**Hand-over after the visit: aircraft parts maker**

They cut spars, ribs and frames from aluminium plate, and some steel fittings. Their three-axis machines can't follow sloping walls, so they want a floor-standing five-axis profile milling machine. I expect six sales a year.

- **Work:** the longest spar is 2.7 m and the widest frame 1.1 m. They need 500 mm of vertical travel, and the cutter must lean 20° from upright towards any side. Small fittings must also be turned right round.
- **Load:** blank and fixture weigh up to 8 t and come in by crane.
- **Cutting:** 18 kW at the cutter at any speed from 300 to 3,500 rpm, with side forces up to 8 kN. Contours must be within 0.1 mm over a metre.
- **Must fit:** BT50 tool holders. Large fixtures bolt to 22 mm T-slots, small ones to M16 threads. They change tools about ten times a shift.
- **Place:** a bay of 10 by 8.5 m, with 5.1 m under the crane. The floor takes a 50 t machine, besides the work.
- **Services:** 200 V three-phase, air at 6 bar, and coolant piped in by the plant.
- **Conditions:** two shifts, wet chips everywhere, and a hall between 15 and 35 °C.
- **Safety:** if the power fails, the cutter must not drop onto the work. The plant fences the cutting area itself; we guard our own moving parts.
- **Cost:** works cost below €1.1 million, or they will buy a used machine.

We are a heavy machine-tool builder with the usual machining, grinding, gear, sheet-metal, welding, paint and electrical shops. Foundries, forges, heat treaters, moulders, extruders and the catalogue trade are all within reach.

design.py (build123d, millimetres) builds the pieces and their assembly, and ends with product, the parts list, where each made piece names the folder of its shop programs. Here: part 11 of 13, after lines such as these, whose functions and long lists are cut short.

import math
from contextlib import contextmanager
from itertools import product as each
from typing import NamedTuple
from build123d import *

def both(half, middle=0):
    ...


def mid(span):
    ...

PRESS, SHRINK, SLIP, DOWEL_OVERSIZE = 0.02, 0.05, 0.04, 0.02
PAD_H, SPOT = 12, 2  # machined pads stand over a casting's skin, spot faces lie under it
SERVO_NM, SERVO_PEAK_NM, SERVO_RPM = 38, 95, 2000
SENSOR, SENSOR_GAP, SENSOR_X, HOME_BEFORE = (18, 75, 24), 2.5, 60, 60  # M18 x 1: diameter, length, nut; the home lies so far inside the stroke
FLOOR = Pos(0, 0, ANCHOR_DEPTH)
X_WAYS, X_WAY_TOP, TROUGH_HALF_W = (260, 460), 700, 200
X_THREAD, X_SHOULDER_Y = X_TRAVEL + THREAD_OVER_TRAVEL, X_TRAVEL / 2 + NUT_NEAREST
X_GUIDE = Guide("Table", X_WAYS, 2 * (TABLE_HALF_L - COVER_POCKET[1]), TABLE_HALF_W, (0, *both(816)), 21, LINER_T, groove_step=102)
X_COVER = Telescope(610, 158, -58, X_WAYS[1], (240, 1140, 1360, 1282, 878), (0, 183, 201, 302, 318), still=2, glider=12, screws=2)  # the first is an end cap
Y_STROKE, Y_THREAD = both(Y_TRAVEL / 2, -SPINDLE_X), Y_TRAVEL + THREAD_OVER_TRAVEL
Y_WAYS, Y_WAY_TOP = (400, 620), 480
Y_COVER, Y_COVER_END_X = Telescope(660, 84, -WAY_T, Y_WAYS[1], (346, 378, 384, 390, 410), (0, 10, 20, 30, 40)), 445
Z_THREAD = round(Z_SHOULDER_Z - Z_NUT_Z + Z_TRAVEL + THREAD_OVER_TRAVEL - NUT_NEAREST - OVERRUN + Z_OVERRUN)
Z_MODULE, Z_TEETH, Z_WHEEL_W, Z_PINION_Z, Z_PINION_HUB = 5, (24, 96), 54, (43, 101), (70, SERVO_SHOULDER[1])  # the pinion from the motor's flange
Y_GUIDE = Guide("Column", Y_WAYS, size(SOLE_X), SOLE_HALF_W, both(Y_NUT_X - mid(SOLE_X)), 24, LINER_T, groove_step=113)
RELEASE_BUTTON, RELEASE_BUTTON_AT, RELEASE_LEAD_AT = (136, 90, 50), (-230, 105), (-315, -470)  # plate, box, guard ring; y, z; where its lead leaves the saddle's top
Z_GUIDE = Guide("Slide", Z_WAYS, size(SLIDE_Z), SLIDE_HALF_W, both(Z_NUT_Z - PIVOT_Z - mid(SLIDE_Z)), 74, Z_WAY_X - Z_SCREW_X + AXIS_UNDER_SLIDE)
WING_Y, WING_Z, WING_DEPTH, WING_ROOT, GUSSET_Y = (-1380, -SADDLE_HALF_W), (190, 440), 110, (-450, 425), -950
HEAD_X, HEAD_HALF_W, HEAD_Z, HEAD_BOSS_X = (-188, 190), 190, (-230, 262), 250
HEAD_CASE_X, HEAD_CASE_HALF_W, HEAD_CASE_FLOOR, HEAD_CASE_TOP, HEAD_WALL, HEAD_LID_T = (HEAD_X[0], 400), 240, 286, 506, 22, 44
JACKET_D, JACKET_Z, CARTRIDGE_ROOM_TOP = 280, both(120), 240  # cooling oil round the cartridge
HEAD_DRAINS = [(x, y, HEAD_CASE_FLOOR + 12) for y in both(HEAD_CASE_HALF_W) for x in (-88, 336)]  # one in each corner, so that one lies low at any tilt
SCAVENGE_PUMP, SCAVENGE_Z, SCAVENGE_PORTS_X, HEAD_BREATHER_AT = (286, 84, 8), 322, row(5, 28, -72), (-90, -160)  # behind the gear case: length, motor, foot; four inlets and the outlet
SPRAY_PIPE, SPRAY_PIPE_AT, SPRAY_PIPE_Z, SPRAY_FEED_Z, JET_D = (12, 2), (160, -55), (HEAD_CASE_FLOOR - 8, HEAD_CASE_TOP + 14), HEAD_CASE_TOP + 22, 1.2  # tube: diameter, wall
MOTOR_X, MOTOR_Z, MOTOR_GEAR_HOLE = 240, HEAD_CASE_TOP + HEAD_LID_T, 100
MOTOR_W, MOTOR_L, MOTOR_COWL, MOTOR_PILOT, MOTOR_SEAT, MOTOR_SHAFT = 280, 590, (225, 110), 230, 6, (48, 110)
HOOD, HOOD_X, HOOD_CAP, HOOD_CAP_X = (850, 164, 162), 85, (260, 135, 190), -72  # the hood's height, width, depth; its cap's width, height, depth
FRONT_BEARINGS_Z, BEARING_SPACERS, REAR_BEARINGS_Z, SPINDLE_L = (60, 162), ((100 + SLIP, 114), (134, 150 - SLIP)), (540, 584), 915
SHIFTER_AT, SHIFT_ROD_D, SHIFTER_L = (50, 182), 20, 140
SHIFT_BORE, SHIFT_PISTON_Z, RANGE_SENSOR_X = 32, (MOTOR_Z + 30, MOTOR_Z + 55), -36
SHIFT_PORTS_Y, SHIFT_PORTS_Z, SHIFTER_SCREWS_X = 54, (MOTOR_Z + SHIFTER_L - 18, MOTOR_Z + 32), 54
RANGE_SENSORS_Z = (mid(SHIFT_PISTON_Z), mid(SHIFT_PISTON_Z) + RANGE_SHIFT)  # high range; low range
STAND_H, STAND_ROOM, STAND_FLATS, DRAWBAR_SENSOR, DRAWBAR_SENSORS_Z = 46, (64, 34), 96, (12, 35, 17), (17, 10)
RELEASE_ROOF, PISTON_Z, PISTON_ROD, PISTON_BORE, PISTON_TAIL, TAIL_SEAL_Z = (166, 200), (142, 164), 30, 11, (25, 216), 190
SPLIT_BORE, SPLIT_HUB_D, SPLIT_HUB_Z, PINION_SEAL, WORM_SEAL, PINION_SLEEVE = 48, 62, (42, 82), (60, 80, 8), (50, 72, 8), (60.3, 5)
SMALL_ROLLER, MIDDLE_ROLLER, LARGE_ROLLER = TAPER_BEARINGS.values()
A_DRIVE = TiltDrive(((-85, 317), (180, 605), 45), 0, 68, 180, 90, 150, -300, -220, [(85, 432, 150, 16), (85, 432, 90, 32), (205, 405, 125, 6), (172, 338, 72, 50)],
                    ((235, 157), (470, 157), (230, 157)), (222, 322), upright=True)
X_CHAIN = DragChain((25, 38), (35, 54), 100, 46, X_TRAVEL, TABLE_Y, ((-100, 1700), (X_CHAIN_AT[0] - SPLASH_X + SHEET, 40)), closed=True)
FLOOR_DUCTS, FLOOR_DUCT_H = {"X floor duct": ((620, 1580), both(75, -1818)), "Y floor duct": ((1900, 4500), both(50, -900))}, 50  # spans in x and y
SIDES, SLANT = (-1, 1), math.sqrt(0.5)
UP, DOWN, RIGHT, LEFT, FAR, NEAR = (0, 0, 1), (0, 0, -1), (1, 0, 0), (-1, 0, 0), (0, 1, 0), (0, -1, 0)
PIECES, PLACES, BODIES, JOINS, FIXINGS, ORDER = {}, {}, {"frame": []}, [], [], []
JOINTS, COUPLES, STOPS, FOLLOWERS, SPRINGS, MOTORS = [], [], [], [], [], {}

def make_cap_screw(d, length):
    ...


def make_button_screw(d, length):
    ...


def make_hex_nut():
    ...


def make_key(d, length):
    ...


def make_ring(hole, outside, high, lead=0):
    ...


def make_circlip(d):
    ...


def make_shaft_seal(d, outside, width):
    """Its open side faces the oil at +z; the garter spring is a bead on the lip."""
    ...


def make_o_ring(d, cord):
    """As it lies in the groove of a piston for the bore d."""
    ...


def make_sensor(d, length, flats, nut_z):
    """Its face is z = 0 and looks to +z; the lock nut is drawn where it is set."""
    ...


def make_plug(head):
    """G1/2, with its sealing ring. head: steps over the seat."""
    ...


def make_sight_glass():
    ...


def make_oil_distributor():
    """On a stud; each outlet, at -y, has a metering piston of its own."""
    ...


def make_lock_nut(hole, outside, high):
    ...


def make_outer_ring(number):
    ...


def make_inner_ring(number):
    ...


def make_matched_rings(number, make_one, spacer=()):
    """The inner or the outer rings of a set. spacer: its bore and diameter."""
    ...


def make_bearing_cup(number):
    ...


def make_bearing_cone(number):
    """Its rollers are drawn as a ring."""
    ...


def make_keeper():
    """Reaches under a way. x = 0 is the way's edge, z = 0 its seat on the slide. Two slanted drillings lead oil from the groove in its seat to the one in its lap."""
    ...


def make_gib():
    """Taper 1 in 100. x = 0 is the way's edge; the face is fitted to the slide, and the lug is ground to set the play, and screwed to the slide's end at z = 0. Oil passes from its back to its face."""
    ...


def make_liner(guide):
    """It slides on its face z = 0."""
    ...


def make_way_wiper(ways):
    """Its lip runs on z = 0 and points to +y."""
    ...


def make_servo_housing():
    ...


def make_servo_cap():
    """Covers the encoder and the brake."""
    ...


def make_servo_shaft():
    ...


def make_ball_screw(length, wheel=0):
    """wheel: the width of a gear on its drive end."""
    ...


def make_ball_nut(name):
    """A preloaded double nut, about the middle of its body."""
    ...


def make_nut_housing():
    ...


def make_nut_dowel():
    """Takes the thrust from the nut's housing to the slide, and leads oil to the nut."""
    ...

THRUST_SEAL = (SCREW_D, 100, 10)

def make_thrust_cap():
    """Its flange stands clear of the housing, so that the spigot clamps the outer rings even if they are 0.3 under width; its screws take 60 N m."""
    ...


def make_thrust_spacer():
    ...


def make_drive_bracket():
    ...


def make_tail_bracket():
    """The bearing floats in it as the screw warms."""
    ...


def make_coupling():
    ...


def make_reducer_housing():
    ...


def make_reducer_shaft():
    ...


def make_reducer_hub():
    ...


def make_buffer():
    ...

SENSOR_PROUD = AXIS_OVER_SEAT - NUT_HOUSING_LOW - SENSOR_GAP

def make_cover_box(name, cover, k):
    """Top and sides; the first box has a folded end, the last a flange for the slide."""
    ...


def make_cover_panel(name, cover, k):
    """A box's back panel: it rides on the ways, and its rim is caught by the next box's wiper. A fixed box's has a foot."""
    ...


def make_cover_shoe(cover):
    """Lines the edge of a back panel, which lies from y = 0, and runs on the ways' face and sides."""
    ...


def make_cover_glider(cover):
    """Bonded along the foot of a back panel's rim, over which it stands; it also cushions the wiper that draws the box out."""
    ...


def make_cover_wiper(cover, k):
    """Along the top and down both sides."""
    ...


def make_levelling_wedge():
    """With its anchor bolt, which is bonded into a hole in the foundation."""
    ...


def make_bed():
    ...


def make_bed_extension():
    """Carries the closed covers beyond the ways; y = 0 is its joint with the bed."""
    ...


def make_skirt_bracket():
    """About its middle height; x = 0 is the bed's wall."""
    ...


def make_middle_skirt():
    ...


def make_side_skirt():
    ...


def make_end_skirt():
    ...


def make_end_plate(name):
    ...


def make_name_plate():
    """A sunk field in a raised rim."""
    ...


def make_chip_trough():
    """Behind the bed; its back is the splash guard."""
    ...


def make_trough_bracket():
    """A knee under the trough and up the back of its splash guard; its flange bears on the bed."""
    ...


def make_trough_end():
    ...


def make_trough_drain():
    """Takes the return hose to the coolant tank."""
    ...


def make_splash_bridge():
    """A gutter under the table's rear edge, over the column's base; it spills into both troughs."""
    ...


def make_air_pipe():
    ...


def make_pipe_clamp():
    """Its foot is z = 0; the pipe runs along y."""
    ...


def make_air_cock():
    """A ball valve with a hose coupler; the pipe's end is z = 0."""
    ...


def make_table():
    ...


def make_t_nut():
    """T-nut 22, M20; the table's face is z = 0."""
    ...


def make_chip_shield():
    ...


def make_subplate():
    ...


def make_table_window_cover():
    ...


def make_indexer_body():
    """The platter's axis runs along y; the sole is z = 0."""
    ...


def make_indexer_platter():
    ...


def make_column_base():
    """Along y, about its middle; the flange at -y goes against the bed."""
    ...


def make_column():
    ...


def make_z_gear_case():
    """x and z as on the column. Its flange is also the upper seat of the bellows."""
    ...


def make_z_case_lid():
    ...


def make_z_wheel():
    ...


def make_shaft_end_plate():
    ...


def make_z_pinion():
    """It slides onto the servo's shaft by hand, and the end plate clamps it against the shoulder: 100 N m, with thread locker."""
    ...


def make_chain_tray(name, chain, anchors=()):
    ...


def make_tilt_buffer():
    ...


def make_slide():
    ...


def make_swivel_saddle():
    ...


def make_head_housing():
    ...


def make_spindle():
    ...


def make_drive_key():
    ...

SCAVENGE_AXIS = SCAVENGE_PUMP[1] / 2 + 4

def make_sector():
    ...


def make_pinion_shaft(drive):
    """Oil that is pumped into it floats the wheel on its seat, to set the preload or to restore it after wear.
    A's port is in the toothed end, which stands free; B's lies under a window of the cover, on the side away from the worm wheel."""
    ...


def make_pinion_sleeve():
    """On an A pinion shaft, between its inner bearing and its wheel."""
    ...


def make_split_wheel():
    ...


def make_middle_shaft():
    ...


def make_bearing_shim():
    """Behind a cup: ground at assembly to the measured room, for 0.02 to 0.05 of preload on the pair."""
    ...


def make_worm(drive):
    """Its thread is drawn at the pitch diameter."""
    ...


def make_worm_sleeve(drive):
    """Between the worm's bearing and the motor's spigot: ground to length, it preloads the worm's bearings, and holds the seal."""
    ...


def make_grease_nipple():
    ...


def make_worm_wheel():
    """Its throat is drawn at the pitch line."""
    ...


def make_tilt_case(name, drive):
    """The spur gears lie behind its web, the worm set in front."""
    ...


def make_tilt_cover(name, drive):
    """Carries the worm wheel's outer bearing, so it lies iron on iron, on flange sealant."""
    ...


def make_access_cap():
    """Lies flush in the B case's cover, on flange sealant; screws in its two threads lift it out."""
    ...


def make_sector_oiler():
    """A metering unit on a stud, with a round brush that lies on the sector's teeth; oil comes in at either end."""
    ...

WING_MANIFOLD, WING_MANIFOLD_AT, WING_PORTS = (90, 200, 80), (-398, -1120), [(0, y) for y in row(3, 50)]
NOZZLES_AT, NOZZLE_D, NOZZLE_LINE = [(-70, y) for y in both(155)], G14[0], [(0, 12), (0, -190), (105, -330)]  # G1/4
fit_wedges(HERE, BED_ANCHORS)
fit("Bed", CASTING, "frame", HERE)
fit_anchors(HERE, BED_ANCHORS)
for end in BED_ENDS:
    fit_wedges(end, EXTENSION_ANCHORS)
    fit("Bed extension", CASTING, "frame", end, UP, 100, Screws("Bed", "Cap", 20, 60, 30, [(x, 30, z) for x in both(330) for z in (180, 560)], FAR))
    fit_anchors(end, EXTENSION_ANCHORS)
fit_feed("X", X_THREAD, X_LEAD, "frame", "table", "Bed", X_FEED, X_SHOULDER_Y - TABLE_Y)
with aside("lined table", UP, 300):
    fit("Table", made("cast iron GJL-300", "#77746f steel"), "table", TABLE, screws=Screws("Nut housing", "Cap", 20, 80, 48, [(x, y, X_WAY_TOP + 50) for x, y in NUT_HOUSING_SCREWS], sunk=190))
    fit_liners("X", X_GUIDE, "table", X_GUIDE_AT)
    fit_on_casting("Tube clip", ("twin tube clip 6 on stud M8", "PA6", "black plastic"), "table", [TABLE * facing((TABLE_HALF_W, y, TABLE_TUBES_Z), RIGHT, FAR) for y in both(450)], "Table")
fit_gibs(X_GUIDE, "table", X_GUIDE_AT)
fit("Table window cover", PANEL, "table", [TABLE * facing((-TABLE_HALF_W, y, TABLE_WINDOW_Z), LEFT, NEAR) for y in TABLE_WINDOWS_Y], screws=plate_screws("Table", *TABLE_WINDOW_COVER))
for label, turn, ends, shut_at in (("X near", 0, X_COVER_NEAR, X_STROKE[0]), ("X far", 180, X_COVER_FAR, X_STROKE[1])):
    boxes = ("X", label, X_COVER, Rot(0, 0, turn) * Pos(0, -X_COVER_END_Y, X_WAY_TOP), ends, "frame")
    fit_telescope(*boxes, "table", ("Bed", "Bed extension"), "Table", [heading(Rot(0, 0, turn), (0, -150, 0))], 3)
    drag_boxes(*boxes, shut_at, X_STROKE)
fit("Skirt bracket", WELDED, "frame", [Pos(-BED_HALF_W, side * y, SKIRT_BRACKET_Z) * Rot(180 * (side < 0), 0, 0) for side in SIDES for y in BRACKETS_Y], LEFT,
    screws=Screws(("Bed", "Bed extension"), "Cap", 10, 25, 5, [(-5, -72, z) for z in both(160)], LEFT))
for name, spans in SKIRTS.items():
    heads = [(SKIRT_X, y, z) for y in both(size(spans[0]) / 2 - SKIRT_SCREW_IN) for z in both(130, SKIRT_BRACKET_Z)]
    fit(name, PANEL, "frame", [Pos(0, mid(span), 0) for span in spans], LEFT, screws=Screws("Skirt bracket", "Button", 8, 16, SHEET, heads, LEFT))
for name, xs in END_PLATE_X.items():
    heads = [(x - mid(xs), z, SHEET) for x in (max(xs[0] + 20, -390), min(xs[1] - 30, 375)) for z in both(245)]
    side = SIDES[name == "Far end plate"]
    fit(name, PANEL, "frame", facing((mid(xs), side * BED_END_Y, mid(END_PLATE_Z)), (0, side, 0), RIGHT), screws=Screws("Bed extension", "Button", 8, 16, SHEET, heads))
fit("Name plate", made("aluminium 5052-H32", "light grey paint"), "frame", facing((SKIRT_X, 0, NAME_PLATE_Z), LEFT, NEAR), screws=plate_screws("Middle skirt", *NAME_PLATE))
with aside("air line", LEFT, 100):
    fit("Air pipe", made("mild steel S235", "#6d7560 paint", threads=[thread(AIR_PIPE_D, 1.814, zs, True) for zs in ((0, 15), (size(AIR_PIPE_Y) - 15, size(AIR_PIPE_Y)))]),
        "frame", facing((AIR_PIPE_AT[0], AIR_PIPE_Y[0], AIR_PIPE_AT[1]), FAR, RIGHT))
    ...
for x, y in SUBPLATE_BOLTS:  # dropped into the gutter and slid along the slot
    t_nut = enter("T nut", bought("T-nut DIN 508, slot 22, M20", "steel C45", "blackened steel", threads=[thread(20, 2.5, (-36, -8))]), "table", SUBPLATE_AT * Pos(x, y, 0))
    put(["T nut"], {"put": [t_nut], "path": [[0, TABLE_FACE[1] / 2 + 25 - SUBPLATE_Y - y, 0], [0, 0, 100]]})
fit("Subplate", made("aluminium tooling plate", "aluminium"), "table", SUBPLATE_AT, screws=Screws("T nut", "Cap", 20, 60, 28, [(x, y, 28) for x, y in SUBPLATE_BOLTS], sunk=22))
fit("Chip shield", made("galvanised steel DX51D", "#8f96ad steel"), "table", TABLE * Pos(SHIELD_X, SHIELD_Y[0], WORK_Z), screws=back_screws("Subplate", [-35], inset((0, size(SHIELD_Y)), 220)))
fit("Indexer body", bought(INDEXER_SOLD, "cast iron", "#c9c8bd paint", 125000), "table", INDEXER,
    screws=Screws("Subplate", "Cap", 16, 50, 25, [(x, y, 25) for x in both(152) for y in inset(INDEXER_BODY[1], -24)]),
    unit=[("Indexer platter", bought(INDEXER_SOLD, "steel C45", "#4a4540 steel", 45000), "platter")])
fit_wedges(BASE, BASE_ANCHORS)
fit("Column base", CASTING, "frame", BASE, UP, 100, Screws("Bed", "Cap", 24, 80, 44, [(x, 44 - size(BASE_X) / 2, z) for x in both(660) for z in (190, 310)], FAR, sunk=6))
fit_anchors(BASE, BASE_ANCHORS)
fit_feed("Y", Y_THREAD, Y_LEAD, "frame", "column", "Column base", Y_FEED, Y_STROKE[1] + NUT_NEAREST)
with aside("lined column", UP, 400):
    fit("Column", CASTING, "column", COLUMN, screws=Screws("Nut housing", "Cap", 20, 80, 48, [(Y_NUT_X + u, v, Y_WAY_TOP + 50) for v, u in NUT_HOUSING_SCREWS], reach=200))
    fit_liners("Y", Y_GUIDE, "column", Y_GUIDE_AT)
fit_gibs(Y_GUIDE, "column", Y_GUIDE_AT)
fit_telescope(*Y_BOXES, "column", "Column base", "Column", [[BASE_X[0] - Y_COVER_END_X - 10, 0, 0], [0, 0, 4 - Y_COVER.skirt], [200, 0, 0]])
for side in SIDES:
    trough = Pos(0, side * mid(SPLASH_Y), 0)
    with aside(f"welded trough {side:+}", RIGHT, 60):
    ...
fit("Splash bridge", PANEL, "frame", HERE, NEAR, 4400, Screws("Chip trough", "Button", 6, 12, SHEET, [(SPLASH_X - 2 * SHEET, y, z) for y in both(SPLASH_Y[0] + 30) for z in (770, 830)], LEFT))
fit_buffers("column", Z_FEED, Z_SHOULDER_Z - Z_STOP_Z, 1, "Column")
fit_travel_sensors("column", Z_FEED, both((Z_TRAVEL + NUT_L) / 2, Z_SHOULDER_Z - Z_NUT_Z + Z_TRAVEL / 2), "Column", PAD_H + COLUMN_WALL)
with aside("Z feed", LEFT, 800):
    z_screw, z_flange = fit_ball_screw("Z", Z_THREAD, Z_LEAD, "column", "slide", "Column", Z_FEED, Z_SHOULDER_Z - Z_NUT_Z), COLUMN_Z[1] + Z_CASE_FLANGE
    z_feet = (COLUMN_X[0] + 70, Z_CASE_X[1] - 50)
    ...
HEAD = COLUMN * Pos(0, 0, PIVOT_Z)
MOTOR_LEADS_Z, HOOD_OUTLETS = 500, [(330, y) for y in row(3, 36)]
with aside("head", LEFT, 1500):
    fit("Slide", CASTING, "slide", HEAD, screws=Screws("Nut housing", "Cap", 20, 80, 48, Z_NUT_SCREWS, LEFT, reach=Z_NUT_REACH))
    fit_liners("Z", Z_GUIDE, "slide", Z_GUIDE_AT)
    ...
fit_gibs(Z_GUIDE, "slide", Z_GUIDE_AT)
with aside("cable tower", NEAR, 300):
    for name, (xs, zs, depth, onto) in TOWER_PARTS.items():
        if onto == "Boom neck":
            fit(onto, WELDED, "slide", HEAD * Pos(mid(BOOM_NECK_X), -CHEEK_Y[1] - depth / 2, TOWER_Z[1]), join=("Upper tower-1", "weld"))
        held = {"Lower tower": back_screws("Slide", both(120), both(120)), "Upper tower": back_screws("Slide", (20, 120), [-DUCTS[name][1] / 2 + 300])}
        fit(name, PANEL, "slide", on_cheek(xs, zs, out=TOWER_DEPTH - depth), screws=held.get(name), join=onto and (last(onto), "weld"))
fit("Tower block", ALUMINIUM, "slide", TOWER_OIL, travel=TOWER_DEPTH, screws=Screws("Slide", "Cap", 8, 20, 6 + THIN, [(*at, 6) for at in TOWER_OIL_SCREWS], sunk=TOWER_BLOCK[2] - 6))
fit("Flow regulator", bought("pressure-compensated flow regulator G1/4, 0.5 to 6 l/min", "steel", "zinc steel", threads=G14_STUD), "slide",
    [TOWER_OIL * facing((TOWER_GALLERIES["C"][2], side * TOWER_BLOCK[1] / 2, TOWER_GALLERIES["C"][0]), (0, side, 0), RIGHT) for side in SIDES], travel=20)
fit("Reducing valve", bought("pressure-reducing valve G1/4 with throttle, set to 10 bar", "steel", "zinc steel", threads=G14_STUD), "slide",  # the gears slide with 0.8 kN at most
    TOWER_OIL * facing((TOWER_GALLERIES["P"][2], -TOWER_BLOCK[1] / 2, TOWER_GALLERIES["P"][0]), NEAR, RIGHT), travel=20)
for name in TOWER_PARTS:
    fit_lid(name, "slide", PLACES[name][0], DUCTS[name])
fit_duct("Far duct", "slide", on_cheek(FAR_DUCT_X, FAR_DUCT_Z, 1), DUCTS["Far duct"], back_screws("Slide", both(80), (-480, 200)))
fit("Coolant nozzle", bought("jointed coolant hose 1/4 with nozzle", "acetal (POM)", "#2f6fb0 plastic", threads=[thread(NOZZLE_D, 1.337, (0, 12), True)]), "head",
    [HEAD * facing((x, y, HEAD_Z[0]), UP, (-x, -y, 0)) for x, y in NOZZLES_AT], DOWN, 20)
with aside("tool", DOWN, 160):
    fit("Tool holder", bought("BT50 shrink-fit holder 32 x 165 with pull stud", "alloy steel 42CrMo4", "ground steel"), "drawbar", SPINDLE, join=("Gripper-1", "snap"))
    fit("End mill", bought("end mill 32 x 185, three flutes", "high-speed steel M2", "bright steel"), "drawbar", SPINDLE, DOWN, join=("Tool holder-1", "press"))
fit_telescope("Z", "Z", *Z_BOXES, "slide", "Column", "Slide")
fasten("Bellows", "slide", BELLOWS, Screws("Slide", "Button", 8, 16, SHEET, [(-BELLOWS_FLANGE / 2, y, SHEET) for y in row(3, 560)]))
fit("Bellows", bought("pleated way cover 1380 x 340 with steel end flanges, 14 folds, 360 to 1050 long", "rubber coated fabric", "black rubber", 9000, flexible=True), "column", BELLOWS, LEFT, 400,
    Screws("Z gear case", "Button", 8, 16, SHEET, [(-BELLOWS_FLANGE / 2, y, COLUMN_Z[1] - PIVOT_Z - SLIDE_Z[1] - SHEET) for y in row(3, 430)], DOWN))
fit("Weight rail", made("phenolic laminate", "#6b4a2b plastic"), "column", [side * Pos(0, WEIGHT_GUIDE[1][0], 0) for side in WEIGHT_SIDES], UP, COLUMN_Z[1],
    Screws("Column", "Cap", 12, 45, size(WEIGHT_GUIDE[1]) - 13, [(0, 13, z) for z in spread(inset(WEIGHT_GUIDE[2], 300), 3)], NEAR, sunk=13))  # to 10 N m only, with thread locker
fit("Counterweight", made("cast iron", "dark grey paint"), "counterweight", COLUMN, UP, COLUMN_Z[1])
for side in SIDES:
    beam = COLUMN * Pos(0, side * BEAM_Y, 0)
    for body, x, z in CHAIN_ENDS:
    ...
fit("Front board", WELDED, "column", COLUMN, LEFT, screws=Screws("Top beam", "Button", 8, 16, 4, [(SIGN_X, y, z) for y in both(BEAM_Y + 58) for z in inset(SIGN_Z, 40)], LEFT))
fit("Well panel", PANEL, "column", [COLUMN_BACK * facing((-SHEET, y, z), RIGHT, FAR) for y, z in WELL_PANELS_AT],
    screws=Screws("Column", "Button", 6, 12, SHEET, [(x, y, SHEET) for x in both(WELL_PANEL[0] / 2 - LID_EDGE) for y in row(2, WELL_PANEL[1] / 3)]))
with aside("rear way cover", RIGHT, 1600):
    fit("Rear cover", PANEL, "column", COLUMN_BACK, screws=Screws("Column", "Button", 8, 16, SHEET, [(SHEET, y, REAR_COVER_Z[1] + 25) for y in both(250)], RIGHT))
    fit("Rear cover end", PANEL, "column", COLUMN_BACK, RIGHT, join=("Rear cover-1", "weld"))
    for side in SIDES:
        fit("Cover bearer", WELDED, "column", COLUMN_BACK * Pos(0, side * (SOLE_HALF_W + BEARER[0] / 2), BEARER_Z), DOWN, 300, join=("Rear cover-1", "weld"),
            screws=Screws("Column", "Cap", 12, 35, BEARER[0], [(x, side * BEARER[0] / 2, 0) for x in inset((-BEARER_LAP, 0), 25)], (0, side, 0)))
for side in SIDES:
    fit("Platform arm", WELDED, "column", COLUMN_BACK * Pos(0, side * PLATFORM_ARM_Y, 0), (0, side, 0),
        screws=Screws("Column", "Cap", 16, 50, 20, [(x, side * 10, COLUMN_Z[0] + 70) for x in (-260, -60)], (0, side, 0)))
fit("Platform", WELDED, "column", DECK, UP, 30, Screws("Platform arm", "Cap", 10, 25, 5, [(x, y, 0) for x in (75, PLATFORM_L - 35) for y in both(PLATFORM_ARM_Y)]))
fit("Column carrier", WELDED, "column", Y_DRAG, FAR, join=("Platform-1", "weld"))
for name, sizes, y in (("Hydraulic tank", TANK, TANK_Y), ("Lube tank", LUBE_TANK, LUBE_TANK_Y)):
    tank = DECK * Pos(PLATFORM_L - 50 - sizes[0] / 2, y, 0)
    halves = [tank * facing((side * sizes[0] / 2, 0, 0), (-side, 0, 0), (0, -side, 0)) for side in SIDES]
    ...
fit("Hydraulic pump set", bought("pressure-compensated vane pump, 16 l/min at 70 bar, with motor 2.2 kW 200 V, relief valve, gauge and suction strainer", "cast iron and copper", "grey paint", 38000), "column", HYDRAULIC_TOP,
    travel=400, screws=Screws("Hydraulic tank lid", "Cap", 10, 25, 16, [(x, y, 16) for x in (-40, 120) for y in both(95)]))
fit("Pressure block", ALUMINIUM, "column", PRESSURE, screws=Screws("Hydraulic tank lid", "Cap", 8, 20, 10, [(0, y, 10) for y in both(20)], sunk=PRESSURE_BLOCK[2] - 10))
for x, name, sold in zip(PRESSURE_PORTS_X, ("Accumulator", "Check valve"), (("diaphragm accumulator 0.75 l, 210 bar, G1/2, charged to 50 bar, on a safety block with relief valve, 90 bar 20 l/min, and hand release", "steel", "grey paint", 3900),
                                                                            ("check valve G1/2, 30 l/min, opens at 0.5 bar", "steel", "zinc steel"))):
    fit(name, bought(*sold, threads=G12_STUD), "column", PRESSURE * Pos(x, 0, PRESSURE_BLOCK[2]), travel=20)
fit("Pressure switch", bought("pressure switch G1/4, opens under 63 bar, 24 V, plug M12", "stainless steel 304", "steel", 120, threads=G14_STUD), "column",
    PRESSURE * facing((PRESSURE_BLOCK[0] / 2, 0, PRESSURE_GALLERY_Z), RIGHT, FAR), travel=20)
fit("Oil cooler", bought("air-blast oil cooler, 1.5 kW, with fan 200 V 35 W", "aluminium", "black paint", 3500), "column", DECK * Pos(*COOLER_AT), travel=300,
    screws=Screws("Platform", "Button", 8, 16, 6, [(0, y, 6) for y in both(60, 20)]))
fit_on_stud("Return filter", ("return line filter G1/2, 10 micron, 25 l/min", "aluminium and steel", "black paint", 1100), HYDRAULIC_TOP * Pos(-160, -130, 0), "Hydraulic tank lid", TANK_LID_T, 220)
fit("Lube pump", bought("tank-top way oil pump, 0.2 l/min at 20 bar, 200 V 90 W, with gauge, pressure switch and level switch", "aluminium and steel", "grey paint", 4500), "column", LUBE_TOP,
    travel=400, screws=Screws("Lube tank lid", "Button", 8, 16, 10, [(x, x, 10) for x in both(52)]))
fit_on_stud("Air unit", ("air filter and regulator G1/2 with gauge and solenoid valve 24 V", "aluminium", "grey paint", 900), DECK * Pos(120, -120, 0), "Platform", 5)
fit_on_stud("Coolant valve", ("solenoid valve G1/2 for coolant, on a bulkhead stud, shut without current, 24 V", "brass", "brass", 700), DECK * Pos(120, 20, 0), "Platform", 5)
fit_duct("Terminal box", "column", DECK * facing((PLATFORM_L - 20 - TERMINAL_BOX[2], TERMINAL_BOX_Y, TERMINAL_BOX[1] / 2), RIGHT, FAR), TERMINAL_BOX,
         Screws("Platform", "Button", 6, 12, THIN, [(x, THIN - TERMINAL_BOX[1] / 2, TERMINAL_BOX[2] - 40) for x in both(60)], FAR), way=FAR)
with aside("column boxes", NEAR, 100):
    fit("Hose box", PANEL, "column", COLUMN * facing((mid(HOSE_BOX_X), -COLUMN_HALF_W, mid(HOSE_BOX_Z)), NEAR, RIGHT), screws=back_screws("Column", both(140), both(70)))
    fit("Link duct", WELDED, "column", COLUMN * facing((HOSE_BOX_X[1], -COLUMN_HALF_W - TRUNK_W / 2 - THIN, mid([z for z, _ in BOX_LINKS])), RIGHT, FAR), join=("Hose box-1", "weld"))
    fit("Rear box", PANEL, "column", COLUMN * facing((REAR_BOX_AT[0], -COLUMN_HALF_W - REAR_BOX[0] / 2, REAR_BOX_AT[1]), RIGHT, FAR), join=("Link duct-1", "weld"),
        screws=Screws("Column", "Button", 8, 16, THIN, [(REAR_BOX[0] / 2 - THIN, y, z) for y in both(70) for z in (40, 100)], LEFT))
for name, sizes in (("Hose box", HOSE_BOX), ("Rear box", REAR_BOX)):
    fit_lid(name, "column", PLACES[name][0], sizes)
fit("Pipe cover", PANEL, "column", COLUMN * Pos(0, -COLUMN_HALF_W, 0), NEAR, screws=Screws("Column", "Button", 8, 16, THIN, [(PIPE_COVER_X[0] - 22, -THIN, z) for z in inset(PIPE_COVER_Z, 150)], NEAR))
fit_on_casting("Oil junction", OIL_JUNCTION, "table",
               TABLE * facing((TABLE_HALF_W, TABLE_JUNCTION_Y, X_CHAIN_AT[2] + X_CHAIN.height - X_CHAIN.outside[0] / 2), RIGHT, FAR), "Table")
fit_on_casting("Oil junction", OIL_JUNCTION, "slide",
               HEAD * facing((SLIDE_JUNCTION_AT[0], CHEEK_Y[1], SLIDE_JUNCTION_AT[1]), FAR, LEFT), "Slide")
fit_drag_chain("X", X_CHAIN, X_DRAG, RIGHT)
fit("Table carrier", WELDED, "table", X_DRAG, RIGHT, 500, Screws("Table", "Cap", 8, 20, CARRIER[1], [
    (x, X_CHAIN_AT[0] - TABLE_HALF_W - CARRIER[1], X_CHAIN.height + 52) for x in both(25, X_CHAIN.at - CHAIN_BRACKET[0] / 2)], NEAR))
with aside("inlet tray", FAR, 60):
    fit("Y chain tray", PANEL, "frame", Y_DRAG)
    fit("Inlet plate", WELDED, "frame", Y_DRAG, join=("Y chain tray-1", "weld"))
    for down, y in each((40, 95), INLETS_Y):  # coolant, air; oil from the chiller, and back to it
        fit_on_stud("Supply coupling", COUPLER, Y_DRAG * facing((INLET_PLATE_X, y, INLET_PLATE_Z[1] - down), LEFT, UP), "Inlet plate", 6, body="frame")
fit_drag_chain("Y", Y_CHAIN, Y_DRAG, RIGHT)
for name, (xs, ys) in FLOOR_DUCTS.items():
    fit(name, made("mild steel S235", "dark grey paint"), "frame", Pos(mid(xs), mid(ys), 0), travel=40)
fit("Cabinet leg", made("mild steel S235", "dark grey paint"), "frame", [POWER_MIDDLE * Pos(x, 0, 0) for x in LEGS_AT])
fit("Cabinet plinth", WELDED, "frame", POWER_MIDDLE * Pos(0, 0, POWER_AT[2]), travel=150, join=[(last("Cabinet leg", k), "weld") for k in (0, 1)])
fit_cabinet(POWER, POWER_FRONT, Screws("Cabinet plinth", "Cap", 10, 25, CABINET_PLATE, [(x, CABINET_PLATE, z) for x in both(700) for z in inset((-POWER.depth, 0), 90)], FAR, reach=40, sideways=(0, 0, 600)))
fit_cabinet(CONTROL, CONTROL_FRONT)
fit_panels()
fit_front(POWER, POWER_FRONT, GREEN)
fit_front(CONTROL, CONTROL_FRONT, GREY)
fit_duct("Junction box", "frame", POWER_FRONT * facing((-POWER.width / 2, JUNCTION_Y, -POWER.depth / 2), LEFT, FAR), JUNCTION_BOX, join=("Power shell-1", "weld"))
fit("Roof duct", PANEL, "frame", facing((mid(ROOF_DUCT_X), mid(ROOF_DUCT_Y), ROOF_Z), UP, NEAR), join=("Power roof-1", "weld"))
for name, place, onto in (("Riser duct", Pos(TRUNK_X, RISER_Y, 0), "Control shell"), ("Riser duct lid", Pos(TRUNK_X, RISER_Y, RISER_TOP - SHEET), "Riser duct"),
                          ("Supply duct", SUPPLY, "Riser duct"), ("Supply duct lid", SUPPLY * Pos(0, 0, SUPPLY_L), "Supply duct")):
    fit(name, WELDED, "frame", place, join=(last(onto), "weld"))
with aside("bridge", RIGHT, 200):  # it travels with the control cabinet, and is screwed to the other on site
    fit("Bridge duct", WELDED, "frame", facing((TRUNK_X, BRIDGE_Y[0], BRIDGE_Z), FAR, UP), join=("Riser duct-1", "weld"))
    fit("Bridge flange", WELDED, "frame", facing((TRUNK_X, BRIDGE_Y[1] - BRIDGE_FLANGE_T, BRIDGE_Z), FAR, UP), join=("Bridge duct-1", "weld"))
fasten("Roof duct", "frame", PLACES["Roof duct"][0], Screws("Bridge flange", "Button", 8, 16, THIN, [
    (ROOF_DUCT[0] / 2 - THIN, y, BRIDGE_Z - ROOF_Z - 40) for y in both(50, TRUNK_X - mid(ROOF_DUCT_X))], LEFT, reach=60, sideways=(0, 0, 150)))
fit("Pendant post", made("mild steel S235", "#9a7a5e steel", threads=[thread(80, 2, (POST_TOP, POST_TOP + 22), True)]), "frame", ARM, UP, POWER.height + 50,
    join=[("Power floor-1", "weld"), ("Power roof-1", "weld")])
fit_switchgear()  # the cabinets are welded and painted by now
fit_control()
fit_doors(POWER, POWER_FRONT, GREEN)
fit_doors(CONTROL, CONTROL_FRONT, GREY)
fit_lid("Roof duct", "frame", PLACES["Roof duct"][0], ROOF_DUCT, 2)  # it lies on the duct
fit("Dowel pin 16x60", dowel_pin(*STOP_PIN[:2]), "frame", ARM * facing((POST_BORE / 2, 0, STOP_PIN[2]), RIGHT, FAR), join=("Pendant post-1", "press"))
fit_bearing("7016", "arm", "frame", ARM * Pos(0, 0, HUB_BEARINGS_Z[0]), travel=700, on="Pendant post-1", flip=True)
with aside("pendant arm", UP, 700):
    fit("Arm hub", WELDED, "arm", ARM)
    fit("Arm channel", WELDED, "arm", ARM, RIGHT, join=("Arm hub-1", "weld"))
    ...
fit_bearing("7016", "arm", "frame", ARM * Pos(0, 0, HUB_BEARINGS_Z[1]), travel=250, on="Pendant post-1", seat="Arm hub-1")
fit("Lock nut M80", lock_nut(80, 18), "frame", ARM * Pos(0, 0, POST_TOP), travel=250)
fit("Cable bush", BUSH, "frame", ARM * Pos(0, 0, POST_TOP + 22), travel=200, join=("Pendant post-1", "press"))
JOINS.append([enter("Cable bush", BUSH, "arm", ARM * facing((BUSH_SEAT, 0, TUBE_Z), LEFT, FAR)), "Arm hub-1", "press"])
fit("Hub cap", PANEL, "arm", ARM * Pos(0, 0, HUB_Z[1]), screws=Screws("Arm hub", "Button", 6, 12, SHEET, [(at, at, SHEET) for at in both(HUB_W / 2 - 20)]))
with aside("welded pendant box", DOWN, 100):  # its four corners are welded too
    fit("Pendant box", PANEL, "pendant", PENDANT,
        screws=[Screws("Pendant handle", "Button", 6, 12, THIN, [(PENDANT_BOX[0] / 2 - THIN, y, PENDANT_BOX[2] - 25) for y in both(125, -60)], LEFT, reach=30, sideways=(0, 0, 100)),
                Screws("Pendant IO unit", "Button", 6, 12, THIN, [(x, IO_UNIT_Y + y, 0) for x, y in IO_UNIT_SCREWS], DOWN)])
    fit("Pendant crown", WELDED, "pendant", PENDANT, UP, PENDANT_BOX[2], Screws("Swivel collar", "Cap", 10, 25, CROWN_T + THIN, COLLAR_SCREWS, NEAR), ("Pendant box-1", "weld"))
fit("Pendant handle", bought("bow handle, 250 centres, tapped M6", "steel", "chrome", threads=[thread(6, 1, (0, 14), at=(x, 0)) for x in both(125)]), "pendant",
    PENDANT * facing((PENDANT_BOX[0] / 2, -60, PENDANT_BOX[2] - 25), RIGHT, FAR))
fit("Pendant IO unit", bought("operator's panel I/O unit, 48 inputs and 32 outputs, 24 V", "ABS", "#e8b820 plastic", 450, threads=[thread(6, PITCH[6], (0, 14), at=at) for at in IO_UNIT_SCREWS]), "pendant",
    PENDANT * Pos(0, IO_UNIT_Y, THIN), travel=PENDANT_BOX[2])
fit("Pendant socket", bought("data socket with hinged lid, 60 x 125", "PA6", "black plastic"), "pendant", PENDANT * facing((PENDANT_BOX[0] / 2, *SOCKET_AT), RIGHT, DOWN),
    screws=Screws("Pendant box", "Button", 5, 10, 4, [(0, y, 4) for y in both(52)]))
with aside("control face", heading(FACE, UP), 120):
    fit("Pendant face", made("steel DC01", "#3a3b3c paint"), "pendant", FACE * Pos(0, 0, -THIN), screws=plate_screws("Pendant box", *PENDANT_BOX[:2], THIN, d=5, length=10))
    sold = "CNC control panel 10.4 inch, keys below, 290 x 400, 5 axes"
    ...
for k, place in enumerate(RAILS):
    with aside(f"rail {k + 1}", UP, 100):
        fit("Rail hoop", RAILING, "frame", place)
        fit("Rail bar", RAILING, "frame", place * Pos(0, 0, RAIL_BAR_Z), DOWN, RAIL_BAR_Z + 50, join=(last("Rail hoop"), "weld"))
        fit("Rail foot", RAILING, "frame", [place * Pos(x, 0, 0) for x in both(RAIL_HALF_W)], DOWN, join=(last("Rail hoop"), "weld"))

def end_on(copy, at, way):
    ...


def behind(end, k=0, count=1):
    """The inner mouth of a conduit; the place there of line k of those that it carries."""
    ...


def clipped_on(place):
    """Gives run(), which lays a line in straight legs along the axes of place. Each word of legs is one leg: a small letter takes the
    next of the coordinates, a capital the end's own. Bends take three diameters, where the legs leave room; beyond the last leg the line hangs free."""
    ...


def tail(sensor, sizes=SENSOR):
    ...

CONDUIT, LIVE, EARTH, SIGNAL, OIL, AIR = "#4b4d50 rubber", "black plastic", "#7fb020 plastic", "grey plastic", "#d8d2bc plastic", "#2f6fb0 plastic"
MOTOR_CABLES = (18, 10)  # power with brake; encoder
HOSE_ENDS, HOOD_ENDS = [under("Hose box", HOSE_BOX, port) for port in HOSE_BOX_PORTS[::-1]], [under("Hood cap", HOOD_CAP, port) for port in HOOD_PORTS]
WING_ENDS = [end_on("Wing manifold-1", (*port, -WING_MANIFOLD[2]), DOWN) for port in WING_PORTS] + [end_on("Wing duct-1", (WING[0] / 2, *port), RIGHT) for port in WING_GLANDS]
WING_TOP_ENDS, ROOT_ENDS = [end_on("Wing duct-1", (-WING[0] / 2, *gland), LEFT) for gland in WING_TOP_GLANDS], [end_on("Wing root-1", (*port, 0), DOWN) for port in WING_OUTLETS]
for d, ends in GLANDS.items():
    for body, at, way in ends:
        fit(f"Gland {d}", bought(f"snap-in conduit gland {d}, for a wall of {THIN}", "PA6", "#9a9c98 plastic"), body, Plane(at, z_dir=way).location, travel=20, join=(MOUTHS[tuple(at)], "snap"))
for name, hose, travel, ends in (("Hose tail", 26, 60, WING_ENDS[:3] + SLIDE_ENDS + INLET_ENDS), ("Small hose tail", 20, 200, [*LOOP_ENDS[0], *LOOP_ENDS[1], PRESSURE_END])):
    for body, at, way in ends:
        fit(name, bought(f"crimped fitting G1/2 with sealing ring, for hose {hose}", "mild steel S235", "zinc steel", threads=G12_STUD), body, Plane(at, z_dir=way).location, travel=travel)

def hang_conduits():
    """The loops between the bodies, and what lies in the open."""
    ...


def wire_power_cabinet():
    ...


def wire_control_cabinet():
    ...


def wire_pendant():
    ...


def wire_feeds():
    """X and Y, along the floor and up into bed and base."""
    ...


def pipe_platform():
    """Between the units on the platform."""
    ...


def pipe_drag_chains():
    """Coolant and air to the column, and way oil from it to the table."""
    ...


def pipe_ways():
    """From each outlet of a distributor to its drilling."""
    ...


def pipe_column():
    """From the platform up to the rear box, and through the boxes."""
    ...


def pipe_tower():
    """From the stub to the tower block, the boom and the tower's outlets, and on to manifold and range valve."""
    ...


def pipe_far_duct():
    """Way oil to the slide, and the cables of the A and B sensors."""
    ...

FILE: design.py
def pipe_head():
    """Through the hood and the wing."""
    run, top = clipped_on(HEAD), MOTOR_Z + HOOD[0]
    for k, d in enumerate((26, 10)):
        run(d, behind(HOOD_ENDS[0], k, 2), end_on("Spindle motor-1", (-MOTOR_W / 2, 10 - 24 * k, MOTOR_LEADS_Z), LEFT), "z xY Z X", top + 85, 14)
    release = [end_on("Release valve-1", (-4, y, 70), UP) for y in both(25)] + [end_on("Release valve-1", (-4, 0, 135), UP), end_on("Release piston-1", (0, 0, PISTON_TAIL[1]), UP)]
    for k, (end, d, finish) in enumerate(zip(release, (10, 10, 6, 6), (LIVE, LIVE, SIGNAL, AIR))):
        run(d, behind(HOOD_ENDS[1], k, 9), end, "z xy z XYz Z", top + 40, -24, 12 * k - 20, MOTOR_Z + 480, MOTOR_Z + 380, finish=finish)
    for k, side in enumerate(SIDES):
        run(4, behind(HOOD_ENDS[1], 4 + k, 9), tail(f"Head sensor-{k + 1}", DRAWBAR_SENSOR), "z Xy z y Z Y", top + 25, side * 36, top - 200, side * 73, finish=SIGNAL)
    served = [end_on("Head lid-1", (SPRAY_PIPE_AT[0], -HEAD_CASE_HALF_W, SPRAY_FEED_Z), NEAR)] + [end_on("Shift cylinder-1", (0, SHIFT_PORTS_Y, z), FAR) for z in SHIFT_PORTS_Z]
    for k, (port, end) in enumerate(zip(HOOD_OUTLETS, served)):
        outlet = end_on("Head hood-1", (*port, 0), DOWN)
        run(10, behind(HOOD_ENDS[1], 6 + k, 9), behind(outlet), "z xy Z Y X", top + 58, 12 * k - 8, -26)
        run(10, outlet, end, *(("x z y X Z Y", 125, top - 130, -HEAD_CASE_HALF_W - 34) if k == 0 else ("x z y X Z Y", 125 + 14 * k, top - 130, 240 + 16 * k)))
    for k, (along, y) in enumerate(HOOD_OUTLETS[1:], 1):  # each range sensor's lead is tied to a hose of the shift cylinder
        outlet = end_on("Head hood-1", (along + 6.5, y, 0), DOWN)
        run(4, behind(HOOD_ENDS[0], 2 * k - 1, 4), behind(outlet), "z xy Z Y X", top + 66, 12 * k - 8, -34, finish=SIGNAL)
        run(4, outlet, end_on("Shift cylinder-1", (RANGE_SENSOR_X, 0, RANGE_SENSORS_Z[k - 1]), LEFT), "x z y x Z x Y X", 132 + 14 * k, top - 130, 247 + 16 * k, SHIFTER_AT[0], -25, finish=SIGNAL)
    for k, (d, end) in enumerate(zip(MOTOR_CABLES, WING_TOP_ENDS)):
        run(d, behind(WING_ENDS[3 + k]), behind(end), "z XY Z", WING_Z[1] - 60 - 25 * k)
    for k, source in enumerate((0, 1, 1, 2, 2)):  # oil to the jacket; back from it and from the gears; coolant to the nozzles
        run(10, end_on("Wing manifold-1", (*WING_PORTS[source], 0), UP), behind(ROOT_ENDS[k]), "z Y Z X", mid(WING_Z) + 24 - 12 * k)
    run(5, end_on("Release button-1", (0, 0, 0), DOWN), ROOT_ENDS[4], "x y Z Y X", *RELEASE_LEAD_AT, finish=SIGNAL)
    run(5, behind(WING_ENDS[4]), behind(ROOT_ENDS[4]), "z Y Z X", mid(WING_Z) - 40, finish=SIGNAL)
    *inlets, outlet = (end_on("Scavenge pump-1", (x, SCAVENGE_AXIS, SCAVENGE_AXIS), FAR) for x in SCAVENGE_PORTS_X)
    for (x, y, z), inlet, level in zip(HEAD_DRAINS, inlets, (135, 75, 150, 120)):
        side = math.copysign(1, y)
        run(10, end_on("Head housing-1", (x, y - side * SPOT, z), (0, side, 0)), inlet, "y z X Y Z", y + side * 34, SCAVENGE_Z + level)
    run(10, outlet, ROOT_ENDS[2], "z x y x", SCAVENGE_Z + 105, HEAD_CASE_X[1] + SCAVENGE_AXIS + 24, -HEAD_CASE_HALF_W - 50, -110)
    run(7, behind(HOOD_ENDS[0], 1, 4), end_on("Head hood-1", (*HOOD_OUTLETS[0], 0), UP), "z xy Z Y X", top + 74, -8, -42)
    run(7, end_on("Head hood-1", (*HOOD_OUTLETS[0], 0), DOWN), end_on("Scavenge pump-1", (83, SCAVENGE_AXIS + 10, SCAVENGE_AXIS), FAR), "X Y Z")
    ports = [(0, -HEAD_HALF_W, JACKET_Z[0] + 20), (0, HEAD_HALF_W, JACKET_Z[1] - 20), *((x, math.copysign(HEAD_HALF_W, y), HEAD_Z[0] + 60) for x, y in NOZZLES_AT)]
    for k, (x, y, z) in zip((0, 1, 3, 4), ports):
        side, lane = math.copysign(1, y), HEAD_HALF_W + 34
        behind_the_head = ("y z x y x z", lane, -212 + 14 * (k > 1), HEAD_X[0] - 14, -lane, -140 + 30 * (k > 1), 180) if y > 0 else ("y x z", side * (abs(y) + 34), x - 36, max(z + 60, 180))
        run(10, end_on("Head housing-1", (x, y - side * SPOT, z), (0, side, 0)), ROOT_ENDS[k], *behind_the_head)


FOOT_LINES = [(12, LIVE), (7, SIGNAL)] + [(12, LIVE)] * 4 + [(7, SIGNAL)]  # the return of the spindle's oil; the range valve's solenoids, and its four hoses between them
for lay in (hang_conduits, wire_power_cabinet, wire_control_cabinet, wire_pendant, wire_feeds, pipe_platform, pipe_drag_chains, pipe_ways, pipe_column, pipe_tower, pipe_far_duct, pipe_head):
    lay()


# ---- Ratings
TABLE_LOAD, CUTTING_FORCE, SPINDLE_RPM, FEED_EFFICIENCY, TILT_EFFICIENCY = 9980, 10_000, 4000, 0.88, 0.75  # kg, N
OIL_LITRES = {"Hydraulic tank": 60, "Lube tank": 25, "Z gear case": 12, "A gear case": 12, "B gear case": 18}

# Each dowelled pair is aligned and screwed tight before its gears go in, and the pin holes are reamed through both; a sector's ground holes guide the reamer.
REAMED_TOGETHER = [list(names) for names in sorted({(held, group.into) for held, _, group in FIXINGS if group.kind == "Dowel"})]
ANCHORED = ("Levelling wedge", "Cabinet leg", "Control shell", "Rail foot", "Y chain tray", *FLOOR_DUCTS)


def servo_drive(axis, gain, per_turn):
    """gain: the force or torque at the axis for 1 N m at the motor; per_turn: its travel for one turn of the motor."""
    return {"joint": axis, "by": MOTORS[axis], "rated": round(SERVO_NM * gain, -2), "peak": round(SERVO_PEAK_NM * gain, -2), "speed": round(SERVO_RPM / 60 * per_turn), "brake": True}


def feed_drive(axis, ratio, lead):
    return servo_drive(axis, FEED_EFFICIENCY * ratio * 2000 * math.pi / lead, lead / ratio)


def copies(name, piece):
    return [FLOOR * place * piece for place in PLACES[name]]


if __name__ == "__main__":
    assembly = Compound(children=[
        *copies("Levelling wedge", make_levelling_wedge()),  # Levelling wedge
        *copies("Bed", make_bed()),  # Bed
        *copies("Hex nut", make_hex_nut()),  # Hex nut
        *copies("Bed extension", make_bed_extension()),  # Bed extension
        *copies("Cap screw M20x60", make_cap_screw(20, 60)),  # Cap screw M20x60
        *copies("Travel sensor", make_sensor(*SENSOR, (-SENSOR_PROUD, 4 - SENSOR_PROUD))),  # Travel sensor
        *copies("X ball screw", make_ball_screw(X_THREAD)),  # X ball screw
        *copies("X ball nut", make_ball_nut("X ball nut")),  # X ball nut
        *copies("Cap screw M12x45", make_cap_screw(12, 45)),  # Cap screw M12x45
        *copies("Nut housing", make_nut_housing()),  # Nut housing
        *copies("Nut dowel", make_nut_dowel()),  # Nut dowel
        *copies("Thrust cap", make_thrust_cap()),  # Thrust cap
        *copies("Cap screw M16x50", make_cap_screw(16, 50)),  # Cap screw M16x50
        *copies("Shaft seal 80", make_shaft_seal(*THRUST_SEAL)),  # Shaft seal 80
        *copies("Bearing 7212 inner", make_matched_rings("7212", make_inner_ring)),  # Bearing 7212 inner
        *copies("Bearing 7212 outer", make_matched_rings("7212", make_outer_ring)),  # Bearing 7212 outer
        *copies("Thrust spacer", make_thrust_spacer()),  # Thrust spacer
        *copies("Lock nut M60", make_lock_nut(60, 80, 16)),  # Lock nut M60
        *copies("Key 14x9x45", make_key(48, 45)),  # Key 14x9x45
        *copies("Tail bracket", make_tail_bracket()),  # Tail bracket
        *copies("Buffer", make_buffer()),  # Buffer
        *copies("Drive bracket", make_drive_bracket()),  # Drive bracket
        *copies("Dowel pin 16x60", make_ring(0, 16 + DOWEL_OVERSIZE, 60, 1.2)),  # Dowel pin 16x60
        *copies("Coupling", make_coupling()),  # Coupling
        *copies("Reducer housing", make_reducer_housing()),  # Reducer housing
        *copies("Reducer shaft", make_reducer_shaft()),  # Reducer shaft
        *copies("Reducer hub", make_reducer_hub()),  # Reducer hub
        *copies("Cap screw M12x35", make_cap_screw(12, 35)),  # Cap screw M12x35
        *copies("Servo housing", make_servo_housing()),  # Servo housing
        *copies("Servo shaft", make_servo_shaft()),  # Servo shaft
        *copies("Servo cap", make_servo_cap()),  # Servo cap
        *copies("Table", make_table()),  # Table
        *copies("Cap screw M20x80", make_cap_screw(20, 80)),  # Cap screw M20x80
        *copies("X way liner", make_liner(X_GUIDE)),  # X way liner
        *copies("Way wiper 196", make_way_wiper(X_WAYS)),  # Way wiper 196
        *copies("Oil distributor", make_oil_distributor()),  # Oil distributor
        *copies("Gib", make_gib()),  # Gib
        *copies("Keeper", make_keeper()),  # Keeper
        *copies("Table window cover", make_table_window_cover()),  # Table window cover
        *copies("Button screw M6x12", make_button_screw(6, 12)),  # Button screw M6x12
        *copies("X cover box 1", make_cover_box("X cover box 1", X_COVER, 0)),  # X cover box 1
        *copies("X cover panel 1", make_cover_panel("X cover panel 1", X_COVER, 0)),  # X cover panel 1
        *copies("Button screw M8x16", make_button_screw(8, 16)),  # Button screw M8x16
        *copies("X cover box 2", make_cover_box("X cover box 2", X_COVER, 1)),  # X cover box 2
        *copies("X cover panel 2", make_cover_panel("X cover panel 2", X_COVER, 1)),  # X cover panel 2
        *copies("X cover wiper 2", make_cover_wiper(X_COVER, 1)),  # X cover wiper 2
        *copies("X cover box 3", make_cover_box("X cover box 3", X_COVER, 2)),  # X cover box 3
        *copies("X cover panel 3", make_cover_panel("X cover panel 3", X_COVER, 2)),  # X cover panel 3
        *copies("X cover shoe", make_cover_shoe(X_COVER)),  # X cover shoe
        *copies("X cover glider", make_cover_glider(X_COVER)),  # X cover glider
        *copies("X cover wiper 3", make_cover_wiper(X_COVER, 2)),  # X cover wiper 3
        *copies("X cover box 4", make_cover_box("X cover box 4", X_COVER, 3)),  # X cover box 4
        *copies("X cover panel 4", make_cover_panel("X cover panel 4", X_COVER, 3)),  # X cover panel 4
        *copies("X cover wiper 4", make_cover_wiper(X_COVER, 3)),  # X cover wiper 4
        *copies("X cover box 5", make_cover_box("X cover box 5", X_COVER, 4)),  # X cover box 5
        *copies("X cover wiper 5", make_cover_wiper(X_COVER, 4)),  # X cover wiper 5
        *copies("Skirt bracket", make_skirt_bracket()),  # Skirt bracket
        *copies("Cap screw M10x25", make_cap_screw(10, 25)),  # Cap screw M10x25
        *copies("Middle skirt", make_middle_skirt()),  # Middle skirt
        *copies("Side skirt", make_side_skirt()),  # Side skirt
        *copies("End skirt", make_end_skirt()),  # End skirt
        *copies("Front end plate", make_end_plate("Front end plate")),  # Front end plate
        *copies("Rear end plate", make_end_plate("Rear end plate")),  # Rear end plate
        *copies("Far end plate", make_end_plate("Far end plate")),  # Far end plate
        *copies("Name plate", make_name_plate()),  # Name plate
        *copies("Air pipe", make_air_pipe()),  # Air pipe
        *copies("Pipe clamp", make_pipe_clamp()),  # Pipe clamp
        *copies("Cap screw M6x50", make_cap_screw(6, 50)),  # Cap screw M6x50
        *copies("Air cock", make_air_cock()),  # Air cock
        *copies("T nut", make_t_nut()),  # T nut
        *copies("Subplate", make_subplate()),  # Subplate
        *copies("Chip shield", make_chip_shield()),  # Chip shield
        *copies("Indexer body", make_indexer_body()),  # Indexer body
        *copies("Indexer platter", make_indexer_platter()),  # Indexer platter
        *copies("Column base", make_column_base()),  # Column base
        *copies("Cap screw M24x80", make_cap_screw(24, 80)),  # Cap screw M24x80
        *copies("Y ball screw", make_ball_screw(Y_THREAD)),  # Y ball screw
        *copies("Y ball nut", make_ball_nut("Y ball nut")),  # Y ball nut
        *copies("Column", make_column()),  # Column
        *copies("Y way liner", make_liner(Y_GUIDE)),  # Y way liner
        *copies("Way wiper 216", make_way_wiper(Y_WAYS)),  # Way wiper 216
        *copies("Y cover box 1", make_cover_box("Y cover box 1", Y_COVER, 0)),  # Y cover box 1
        *copies("Y cover panel 1", make_cover_panel("Y cover panel 1", Y_COVER, 0)),  # Y cover panel 1
        *copies("Y cover box 2", make_cover_box("Y cover box 2", Y_COVER, 1)),  # Y cover box 2
        *copies("Y cover panel 2", make_cover_panel("Y cover panel 2", Y_COVER, 1)),  # Y cover panel 2
        *copies("Y cover shoe", make_cover_shoe(Y_COVER)),  # Y cover shoe
        *copies("Y cover wiper 2", make_cover_wiper(Y_COVER, 1)),  # Y cover wiper 2
        *copies("Y cover box 3", make_cover_box("Y cover box 3", Y_COVER, 2)),  # Y cover box 3
        *copies("Y cover panel 3", make_cover_panel("Y cover panel 3", Y_COVER, 2)),  # Y cover panel 3
        *copies("Y cover wiper 3", make_cover_wiper(Y_COVER, 2)),  # Y cover wiper 3
        *copies("Y cover box 4", make_cover_box("Y cover box 4", Y_COVER, 3)),  # Y cover box 4
        *copies("Y cover panel 4", make_cover_panel("Y cover panel 4", Y_COVER, 3)),  # Y cover panel 4
        *copies("Y cover wiper 4", make_cover_wiper(Y_COVER, 3)),  # Y cover wiper 4
        *copies("Y cover box 5", make_cover_box("Y cover box 5", Y_COVER, 4)),  # Y cover box 5
        *copies("Y cover wiper 5", make_cover_wiper(Y_COVER, 4)),  # Y cover wiper 5
        *copies("Chip trough", make_chip_trough()),  # Chip trough
        *copies("Trough end", make_trough_end()),  # Trough end
        *copies("Trough drain", make_trough_drain()),  # Trough drain
        *copies("Trough bracket", make_trough_bracket()),  # Trough bracket
        *copies("X chain tray", make_chain_tray("X chain tray", X_CHAIN)),  # X chain tray
        *copies("Splash bridge", make_splash_bridge()),  # Splash bridge
        *copies("Z ball screw", make_ball_screw(Z_THREAD, Z_WHEEL_W)),  # Z ball screw
        *copies("Z ball nut", make_ball_nut("Z ball nut")),  # Z ball nut
        *copies("Z gear case", make_z_gear_case()),  # Z gear case
        *copies("Sight glass", make_sight_glass()),  # Sight glass
        *copies("Drain plug", make_plug([(26, 6)])),  # Drain plug
        *copies("Z wheel", make_z_wheel()),  # Z wheel
        *copies("Circlip 48", make_circlip(48)),  # Circlip 48
        *copies("Z case lid", make_z_case_lid()),  # Z case lid
        *copies("Cap screw M10x35", make_cap_screw(10, 35)),  # Cap screw M10x35
        *copies("Dowel pin 10x30", make_ring(0, 10 + DOWEL_OVERSIZE, 30, 1.2)),  # Dowel pin 10x30
        *copies("Breather", make_plug([(26, 8), (18, 16), (34, 32)])),  # Breather
        *copies("Z pinion", make_z_pinion()),  # Z pinion
        *copies("Shaft end plate", make_shaft_end_plate()),  # Shaft end plate
        *copies("Slide", make_slide()),  # Slide

        *copies("Z way liner", make_liner(Z_GUIDE)),  # Z way liner
        *copies("Tilt buffer", make_tilt_buffer()),  # Tilt buffer
        *copies("Shaft seal 60", make_shaft_seal(*PINION_SEAL)),  # Shaft seal 60
        *copies("Bearing 33210 inner", make_bearing_cone("33210")),  # Bearing 33210 inner
        *copies("Bearing 33210 outer", make_bearing_cup("33210")),  # Bearing 33210 outer
        *copies("A pinion shaft", make_pinion_shaft(A_DRIVE)),  # A pinion shaft
        *copies("Pinion sleeve", make_pinion_sleeve()),  # Pinion sleeve
        *copies("Split wheel", make_split_wheel()),  # Split wheel
        *copies("Bearing 32008 inner", make_bearing_cone("32008")),  # Bearing 32008 inner
        *copies("Bearing 32008 outer", make_bearing_cup("32008")),  # Bearing 32008 outer
        *copies("Sector oiler", make_sector_oiler()),  # Sector oiler
        *copies("A gear case", make_tilt_case("A gear case", A_DRIVE)),  # A gear case
        *copies("Cap screw M16x65", make_cap_screw(16, 65)),  # Cap screw M16x65
        *copies("Bearing 33110 inner", make_bearing_cone("33110")),  # Bearing 33110 inner
        *copies("Bearing 33110 outer", make_bearing_cup("33110")),  # Bearing 33110 outer
        *copies("Middle shaft", make_middle_shaft()),  # Middle shaft
        *copies("A worm", make_worm(A_DRIVE)),  # A worm
        *copies("A worm sleeve", make_worm_sleeve(A_DRIVE)),  # A worm sleeve
        *copies("Shaft seal 50", make_shaft_seal(*WORM_SEAL)),  # Shaft seal 50
        *copies("O-ring 90x2", make_o_ring(LARGE_ROLLER[1], 2)),  # O-ring 90x2
        *copies("Worm wheel", make_worm_wheel()),  # Worm wheel
        *copies("Access cap", make_access_cap()),  # Access cap
        *copies("Grease nipple", make_grease_nipple()),  # Grease nipple
        *copies("Bearing shim", make_bearing_shim()),  # Bearing shim
        *copies("A case cover", make_tilt_cover("A case cover", A_DRIVE)),  # A case cover
        *copies("Cap screw M8x20", make_cap_screw(8, 20)),  # Cap screw M8x20
        *copies("Swivel saddle", make_swivel_saddle()),  # Swivel saddle
        *copies("Sector", make_sector()),  # Sector
        *copies("Head housing", make_head_housing()),  # Head housing
        *copies("Spindle", make_spindle()),  # Spindle
        *copies("Drive key", make_drive_key()),  # Drive key
        *copies("Bearing 7020 inner", make_matched_rings("7020", make_inner_ring, BEARING_SPACERS[0])),  # Bearing 7020 inner
        *copies("Bearing 7020 outer", make_matched_rings("7020", make_outer_ring, BEARING_SPACERS[1])),  # Bearing 7020 outer
        *copies("Lock nut M100", make_lock_nut(100, 130, 22)),  # Lock nut M100
